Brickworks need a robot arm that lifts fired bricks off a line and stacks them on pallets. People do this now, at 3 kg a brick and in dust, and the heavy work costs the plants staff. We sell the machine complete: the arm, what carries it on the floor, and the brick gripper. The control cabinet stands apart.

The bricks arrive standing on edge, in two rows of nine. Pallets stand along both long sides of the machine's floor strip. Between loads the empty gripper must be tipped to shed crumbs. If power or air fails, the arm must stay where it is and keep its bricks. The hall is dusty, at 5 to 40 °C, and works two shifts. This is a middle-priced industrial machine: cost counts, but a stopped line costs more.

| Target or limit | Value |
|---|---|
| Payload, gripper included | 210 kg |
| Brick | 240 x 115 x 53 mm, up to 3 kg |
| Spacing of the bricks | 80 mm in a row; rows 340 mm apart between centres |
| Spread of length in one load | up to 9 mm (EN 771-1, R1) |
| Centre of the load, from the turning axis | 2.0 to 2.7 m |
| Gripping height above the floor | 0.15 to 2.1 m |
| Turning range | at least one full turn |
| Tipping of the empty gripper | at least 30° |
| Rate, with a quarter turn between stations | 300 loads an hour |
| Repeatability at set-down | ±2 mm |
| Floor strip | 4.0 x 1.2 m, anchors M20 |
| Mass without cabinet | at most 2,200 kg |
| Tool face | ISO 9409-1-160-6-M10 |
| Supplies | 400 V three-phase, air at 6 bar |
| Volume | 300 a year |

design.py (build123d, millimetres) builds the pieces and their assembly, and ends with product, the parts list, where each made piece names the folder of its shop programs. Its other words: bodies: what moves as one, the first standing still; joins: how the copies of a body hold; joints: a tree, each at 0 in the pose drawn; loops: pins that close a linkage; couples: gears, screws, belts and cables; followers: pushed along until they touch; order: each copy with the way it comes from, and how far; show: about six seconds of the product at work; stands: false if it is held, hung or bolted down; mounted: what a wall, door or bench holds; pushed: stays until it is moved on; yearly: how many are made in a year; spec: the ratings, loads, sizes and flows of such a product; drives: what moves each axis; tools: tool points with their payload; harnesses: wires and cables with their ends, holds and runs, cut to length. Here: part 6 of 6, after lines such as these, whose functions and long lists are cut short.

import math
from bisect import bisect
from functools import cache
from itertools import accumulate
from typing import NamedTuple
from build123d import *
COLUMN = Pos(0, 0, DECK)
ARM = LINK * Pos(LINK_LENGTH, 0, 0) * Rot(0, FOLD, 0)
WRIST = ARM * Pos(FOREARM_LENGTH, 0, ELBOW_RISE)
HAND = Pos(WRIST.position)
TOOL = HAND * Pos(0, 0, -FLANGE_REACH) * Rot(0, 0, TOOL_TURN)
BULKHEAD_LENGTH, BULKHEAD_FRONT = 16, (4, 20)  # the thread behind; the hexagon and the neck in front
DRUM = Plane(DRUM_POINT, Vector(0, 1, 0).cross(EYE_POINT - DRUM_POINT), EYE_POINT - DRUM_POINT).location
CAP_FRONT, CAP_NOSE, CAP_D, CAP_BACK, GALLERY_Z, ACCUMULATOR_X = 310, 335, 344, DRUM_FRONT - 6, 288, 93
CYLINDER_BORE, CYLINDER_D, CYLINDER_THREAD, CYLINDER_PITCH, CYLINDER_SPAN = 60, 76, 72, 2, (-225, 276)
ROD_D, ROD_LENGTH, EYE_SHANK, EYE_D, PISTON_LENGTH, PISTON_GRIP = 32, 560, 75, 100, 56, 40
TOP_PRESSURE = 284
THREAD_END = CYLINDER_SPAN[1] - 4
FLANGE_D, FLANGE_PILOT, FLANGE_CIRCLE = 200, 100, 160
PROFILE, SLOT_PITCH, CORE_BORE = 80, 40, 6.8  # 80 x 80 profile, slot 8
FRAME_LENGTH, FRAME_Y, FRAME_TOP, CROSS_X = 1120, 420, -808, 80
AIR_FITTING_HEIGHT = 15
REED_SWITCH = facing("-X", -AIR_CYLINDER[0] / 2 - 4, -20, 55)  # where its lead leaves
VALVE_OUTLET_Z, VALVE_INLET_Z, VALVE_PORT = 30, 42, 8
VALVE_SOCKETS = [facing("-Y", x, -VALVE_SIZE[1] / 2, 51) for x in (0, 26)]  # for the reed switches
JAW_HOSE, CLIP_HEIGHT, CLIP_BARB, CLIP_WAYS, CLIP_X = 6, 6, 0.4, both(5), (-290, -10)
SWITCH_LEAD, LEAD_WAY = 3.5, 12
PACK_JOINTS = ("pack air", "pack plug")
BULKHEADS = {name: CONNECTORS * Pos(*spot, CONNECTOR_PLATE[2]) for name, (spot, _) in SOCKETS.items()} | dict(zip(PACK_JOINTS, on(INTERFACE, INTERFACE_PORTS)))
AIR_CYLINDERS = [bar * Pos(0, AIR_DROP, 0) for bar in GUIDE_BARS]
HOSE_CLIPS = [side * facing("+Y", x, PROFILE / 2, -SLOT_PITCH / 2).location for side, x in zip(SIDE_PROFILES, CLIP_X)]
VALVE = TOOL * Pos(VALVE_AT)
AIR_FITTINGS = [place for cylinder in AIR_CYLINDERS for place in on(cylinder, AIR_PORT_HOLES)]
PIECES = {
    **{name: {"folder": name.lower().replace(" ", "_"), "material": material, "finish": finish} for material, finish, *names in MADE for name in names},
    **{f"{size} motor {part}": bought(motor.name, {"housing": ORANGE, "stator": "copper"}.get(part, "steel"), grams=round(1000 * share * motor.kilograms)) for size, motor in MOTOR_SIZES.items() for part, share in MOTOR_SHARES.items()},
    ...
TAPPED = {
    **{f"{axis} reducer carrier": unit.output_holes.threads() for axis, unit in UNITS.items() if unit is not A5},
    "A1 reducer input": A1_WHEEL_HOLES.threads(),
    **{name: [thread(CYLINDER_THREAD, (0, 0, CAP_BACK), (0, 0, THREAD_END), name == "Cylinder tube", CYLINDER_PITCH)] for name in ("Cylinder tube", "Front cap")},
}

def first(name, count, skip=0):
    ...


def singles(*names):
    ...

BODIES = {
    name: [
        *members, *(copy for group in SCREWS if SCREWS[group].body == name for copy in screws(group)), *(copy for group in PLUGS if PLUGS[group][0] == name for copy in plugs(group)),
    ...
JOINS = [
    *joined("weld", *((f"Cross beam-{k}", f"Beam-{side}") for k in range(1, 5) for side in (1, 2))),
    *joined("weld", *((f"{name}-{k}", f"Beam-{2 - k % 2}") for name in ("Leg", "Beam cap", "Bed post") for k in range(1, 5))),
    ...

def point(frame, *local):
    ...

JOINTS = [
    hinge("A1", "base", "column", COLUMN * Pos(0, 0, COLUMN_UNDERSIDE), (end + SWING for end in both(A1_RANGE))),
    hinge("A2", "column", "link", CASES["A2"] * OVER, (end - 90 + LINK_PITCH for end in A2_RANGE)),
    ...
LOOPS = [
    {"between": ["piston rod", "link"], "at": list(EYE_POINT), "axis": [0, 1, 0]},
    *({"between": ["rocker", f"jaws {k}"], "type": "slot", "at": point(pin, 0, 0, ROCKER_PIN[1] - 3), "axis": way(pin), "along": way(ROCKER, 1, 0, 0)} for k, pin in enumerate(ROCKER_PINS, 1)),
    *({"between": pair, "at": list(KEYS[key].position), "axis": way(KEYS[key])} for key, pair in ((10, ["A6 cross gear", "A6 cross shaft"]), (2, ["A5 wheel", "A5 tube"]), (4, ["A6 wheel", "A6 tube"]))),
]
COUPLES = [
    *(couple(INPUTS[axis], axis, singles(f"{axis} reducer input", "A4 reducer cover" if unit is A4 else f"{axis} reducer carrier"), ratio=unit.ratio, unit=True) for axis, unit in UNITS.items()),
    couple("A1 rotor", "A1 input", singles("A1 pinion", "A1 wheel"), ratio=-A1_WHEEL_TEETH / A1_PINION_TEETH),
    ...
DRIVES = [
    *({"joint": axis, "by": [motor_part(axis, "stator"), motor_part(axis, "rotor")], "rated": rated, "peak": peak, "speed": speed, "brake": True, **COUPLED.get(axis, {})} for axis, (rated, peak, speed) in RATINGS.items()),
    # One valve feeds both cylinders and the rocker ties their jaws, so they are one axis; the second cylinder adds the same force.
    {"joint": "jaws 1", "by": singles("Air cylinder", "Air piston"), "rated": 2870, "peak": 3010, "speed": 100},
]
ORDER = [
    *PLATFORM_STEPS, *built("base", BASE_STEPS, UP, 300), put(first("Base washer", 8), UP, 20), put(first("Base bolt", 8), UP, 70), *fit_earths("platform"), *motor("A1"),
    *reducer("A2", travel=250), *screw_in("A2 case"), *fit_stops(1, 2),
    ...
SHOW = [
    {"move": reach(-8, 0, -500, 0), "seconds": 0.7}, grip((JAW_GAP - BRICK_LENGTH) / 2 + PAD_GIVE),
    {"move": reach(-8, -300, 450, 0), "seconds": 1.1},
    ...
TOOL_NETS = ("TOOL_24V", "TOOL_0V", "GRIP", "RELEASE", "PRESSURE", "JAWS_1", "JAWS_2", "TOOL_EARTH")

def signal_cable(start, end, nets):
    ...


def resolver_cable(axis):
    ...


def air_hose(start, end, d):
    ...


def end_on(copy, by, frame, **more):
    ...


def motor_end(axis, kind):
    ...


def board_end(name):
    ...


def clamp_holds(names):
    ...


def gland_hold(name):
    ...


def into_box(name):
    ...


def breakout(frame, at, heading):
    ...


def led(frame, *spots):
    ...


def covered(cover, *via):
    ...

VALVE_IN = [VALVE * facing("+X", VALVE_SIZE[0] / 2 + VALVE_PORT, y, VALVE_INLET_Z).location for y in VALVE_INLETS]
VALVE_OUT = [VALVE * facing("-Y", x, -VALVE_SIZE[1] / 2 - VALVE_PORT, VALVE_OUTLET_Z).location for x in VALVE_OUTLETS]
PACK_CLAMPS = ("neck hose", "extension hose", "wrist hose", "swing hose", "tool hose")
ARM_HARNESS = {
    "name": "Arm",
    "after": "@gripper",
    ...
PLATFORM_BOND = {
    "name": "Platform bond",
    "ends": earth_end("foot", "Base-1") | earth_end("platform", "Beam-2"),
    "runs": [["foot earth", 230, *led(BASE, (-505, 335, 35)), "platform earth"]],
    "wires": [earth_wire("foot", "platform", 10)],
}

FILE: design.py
# The loops round the wrist wear first. They are a pack of their own, which parts at the interface angle.
WRIST_PACK = {
    "name": "Wrist pack",
    "after": "@gripper",
    "ends": {
        **{name: end_on(copy, by, BULKHEADS[name] * Pos(0, 0, sum(BULKHEAD_FRONT))) for name, copy, by in (("pack plug", "Signal socket-3", "M17 8"), ("pack air", "Air coupling-2", "fitting"))},
        "valve air": end_on("Valve-1", "fitting", VALVE_IN[0]), "valve": end_on("Valve-1", "M12 8", VALVE_IN[1]),
    },
    "holds": {**clamp_holds(PACK_CLAMPS), "gripper": breakout(TOOL, (-40, 160, -630), (-1, 0.8, -0.3))},
    "runs": [
        *([name, length, "neck hose"] for name, length in zip(PACK_JOINTS, (180, 140))),
        # These two loops are long enough for the whole ranges of A4 and A5; a cell that uses less has shorter ones
        covered(
            "grey spiral", "neck hose", 560, *led(ARM, (850, 115, 280), (1020, 60, 335)), "extension hose", 1120, *led(ARM, (1100, 170, 100), (1150, 190, -130), (1290, 190, -200), (1350, 175, -40), (1300, 150, 150)), "wrist hose",
            800, *led(WRIST, (-380, 190, 130), (-280, 245, 80), (-140, 250, -90)), *led(HAND, (-130, 230, -200)), "swing hose",
        ),
        covered("conduit 23", "swing hose", 1200, *led(HAND, (180, 190, -240), (284, 140, -332), (365, 50, -475), (340, -40, -700)), "tool hose", 175, "gripper"),
        ["gripper", 365, "valve air"],
        ["gripper", 378, *led(TOOL, (-138, 380, -695)), "valve"],
    ],
    "cables": [signal_cable("pack plug", "valve", TOOL_NETS), air_hose("pack air", "valve air", 8)],
}


def resolver_lead(axis, length, *spots):
    run = [f"{axis} resolver", length, *led(COLUMN, *spots), *into_box(axis)]
    return {"name": f"{axis} resolver", "after": "@gripper", "ends": motor_end(axis, "resolver") | board_end(axis), "holds": gland_hold(axis), "runs": [run], "cables": [resolver_cable(axis)]}


def clip_hold(side, x):
    return {"clip": {"by": f"Hose clip-{side + 1}", "at": point(HOSE_CLIPS[side], x, 0, CLIP_HEIGHT), "along": [0, 0, -1]}}


def jaw_hose(port, over, under, *spots):
    """From the valve over the frame to a clip, and on under the side profile to a cylinder."""
    side, place = divmod(port, 2)
    fitting = f"Air fitting-{port + 1}"
    ends = {"valve": end_on("Valve-1", "fitting", VALVE_OUT[port]), "cylinder": end_on(fitting, "fitting", AIR_FITTINGS[port] * Pos(0, 0, AIR_FITTING_HEIGHT), after=fitting)}
    return {"name": f"Jaw hose {port + 1}", "ends": ends, "holds": clip_hold(side, CLIP_WAYS[place]), "runs": [["valve", over, *led(TOOL, *spots), "clip", under, "cylinder"]], "cables": [air_hose("valve", "cylinder", JAW_HOSE)]}


def switch_lead(side, *via, **holds):
    """A reed switch's own lead goes beside the hoses to a socket of the valve."""
    cylinder = f"Air cylinder-{side + 1}"
    ends = {"valve": end_on("Valve-1", "M8 4", VALVE * VALVE_SOCKETS[side].offset(VALVE_PORT).location, keyed="lead lengths"), "switch": end_on(cylinder, "lead", AIR_CYLINDERS[side] * REED_SWITCH.location)}
    cable = {"kind": "2x0.25 sensor cable", "d": SWITCH_LEAD, "from": "valve", "to": "switch", "cores": [["TOOL_24V", "1", "1", "brown", 0.01], [f"JAWS_{side + 1}", "4", "2", "black", 0.01]]}
    return {"name": f"Jaw switch {side + 1}", "ends": ends, "holds": clip_hold(side, LEAD_WAY) | holds, "runs": [["valve", *via, "clip", 115, "switch"]], "cables": [cable]}


HARNESSES = [
    ARM_HARNESS,
    WRIST_PACK,
    PLATFORM_BOND,
    resolver_lead("A1", 370, (170, 245, 670), (270, 222, 575)),
    resolver_lead("A2", 545, (110, 385, 830), (140, 300, 720), (280, 220, 600)),
    jaw_hose(0, 760, 140, (-330, 120, -770), (-300, -310, -790)),
    jaw_hose(1, 760, 125, (-310, 120, -770), (-287, -310, -790)),
    jaw_hose(2, 480, 140, (-240, 230, -795), (-130, 245, -822), (-30, 325, -822)),
    jaw_hose(3, 440, 125, (-225, 250, -795), (-130, 265, -822), (-45, 335, -822)),
    switch_lead(0, 570, "frame", 285, frame={"by": "tape", "on": "Cross profile-1", **breakout(TOOL, (-CROSS_X - (PROFILE + SWITCH_LEAD) / 2, -215, FRAME_TOP + PROFILE / 2), (0, -1, 0))}),
    switch_lead(1, 395, *led(TOOL, (-225, 245, -770), (-130, 282, -805), (-55, 347, -815))),
]

product = {
    "name": "Six-axis brick-stacking robot",
    "yearly": 300,
    "pieces": {name: {**entry, **({"threads": TAPPED[name]} if name in TAPPED else {})} for name, entry in PIECES.items()},
    "bodies": BODIES,
    "joins": JOINS,
    "joints": JOINTS,
    "loops": LOOPS,
    "couples": COUPLES,
    "followers": [{"joint": "stop pin", "between": singles("Stop pin", "Column"), "pushed": True}],
    "drives": DRIVES,
    "tools": [{"on": "Tool flange-1", "at": list(TOOL.position), "payload_kg": 210}],  # tube and gripper are part of the 210
    "harnesses": HARNESSES,
    "order": ORDER,
    "show": SHOW,
    "stands": False,
    "mounted": first("Foot plate", 4),  # by anchors M20, inside a fenced cell
    "spec": {
        "grams": 1_845_000,
        "mates": [["Tool flange-1", f"PCD {FLANGE_CIRCLE}"]],
        "loads": [{"in": "Cylinder tube-1", "bar": TOP_PRESSURE}],
        "flows": [{"of": "oil", "bar": TOP_PRESSURE, "in": point(DRUM, (ROD_D + CYLINDER_BORE) / 4, 0, CAP_BACK), "out": point(DRUM, ACCUMULATOR_X, 0, THREAD_END)}],
    },
}
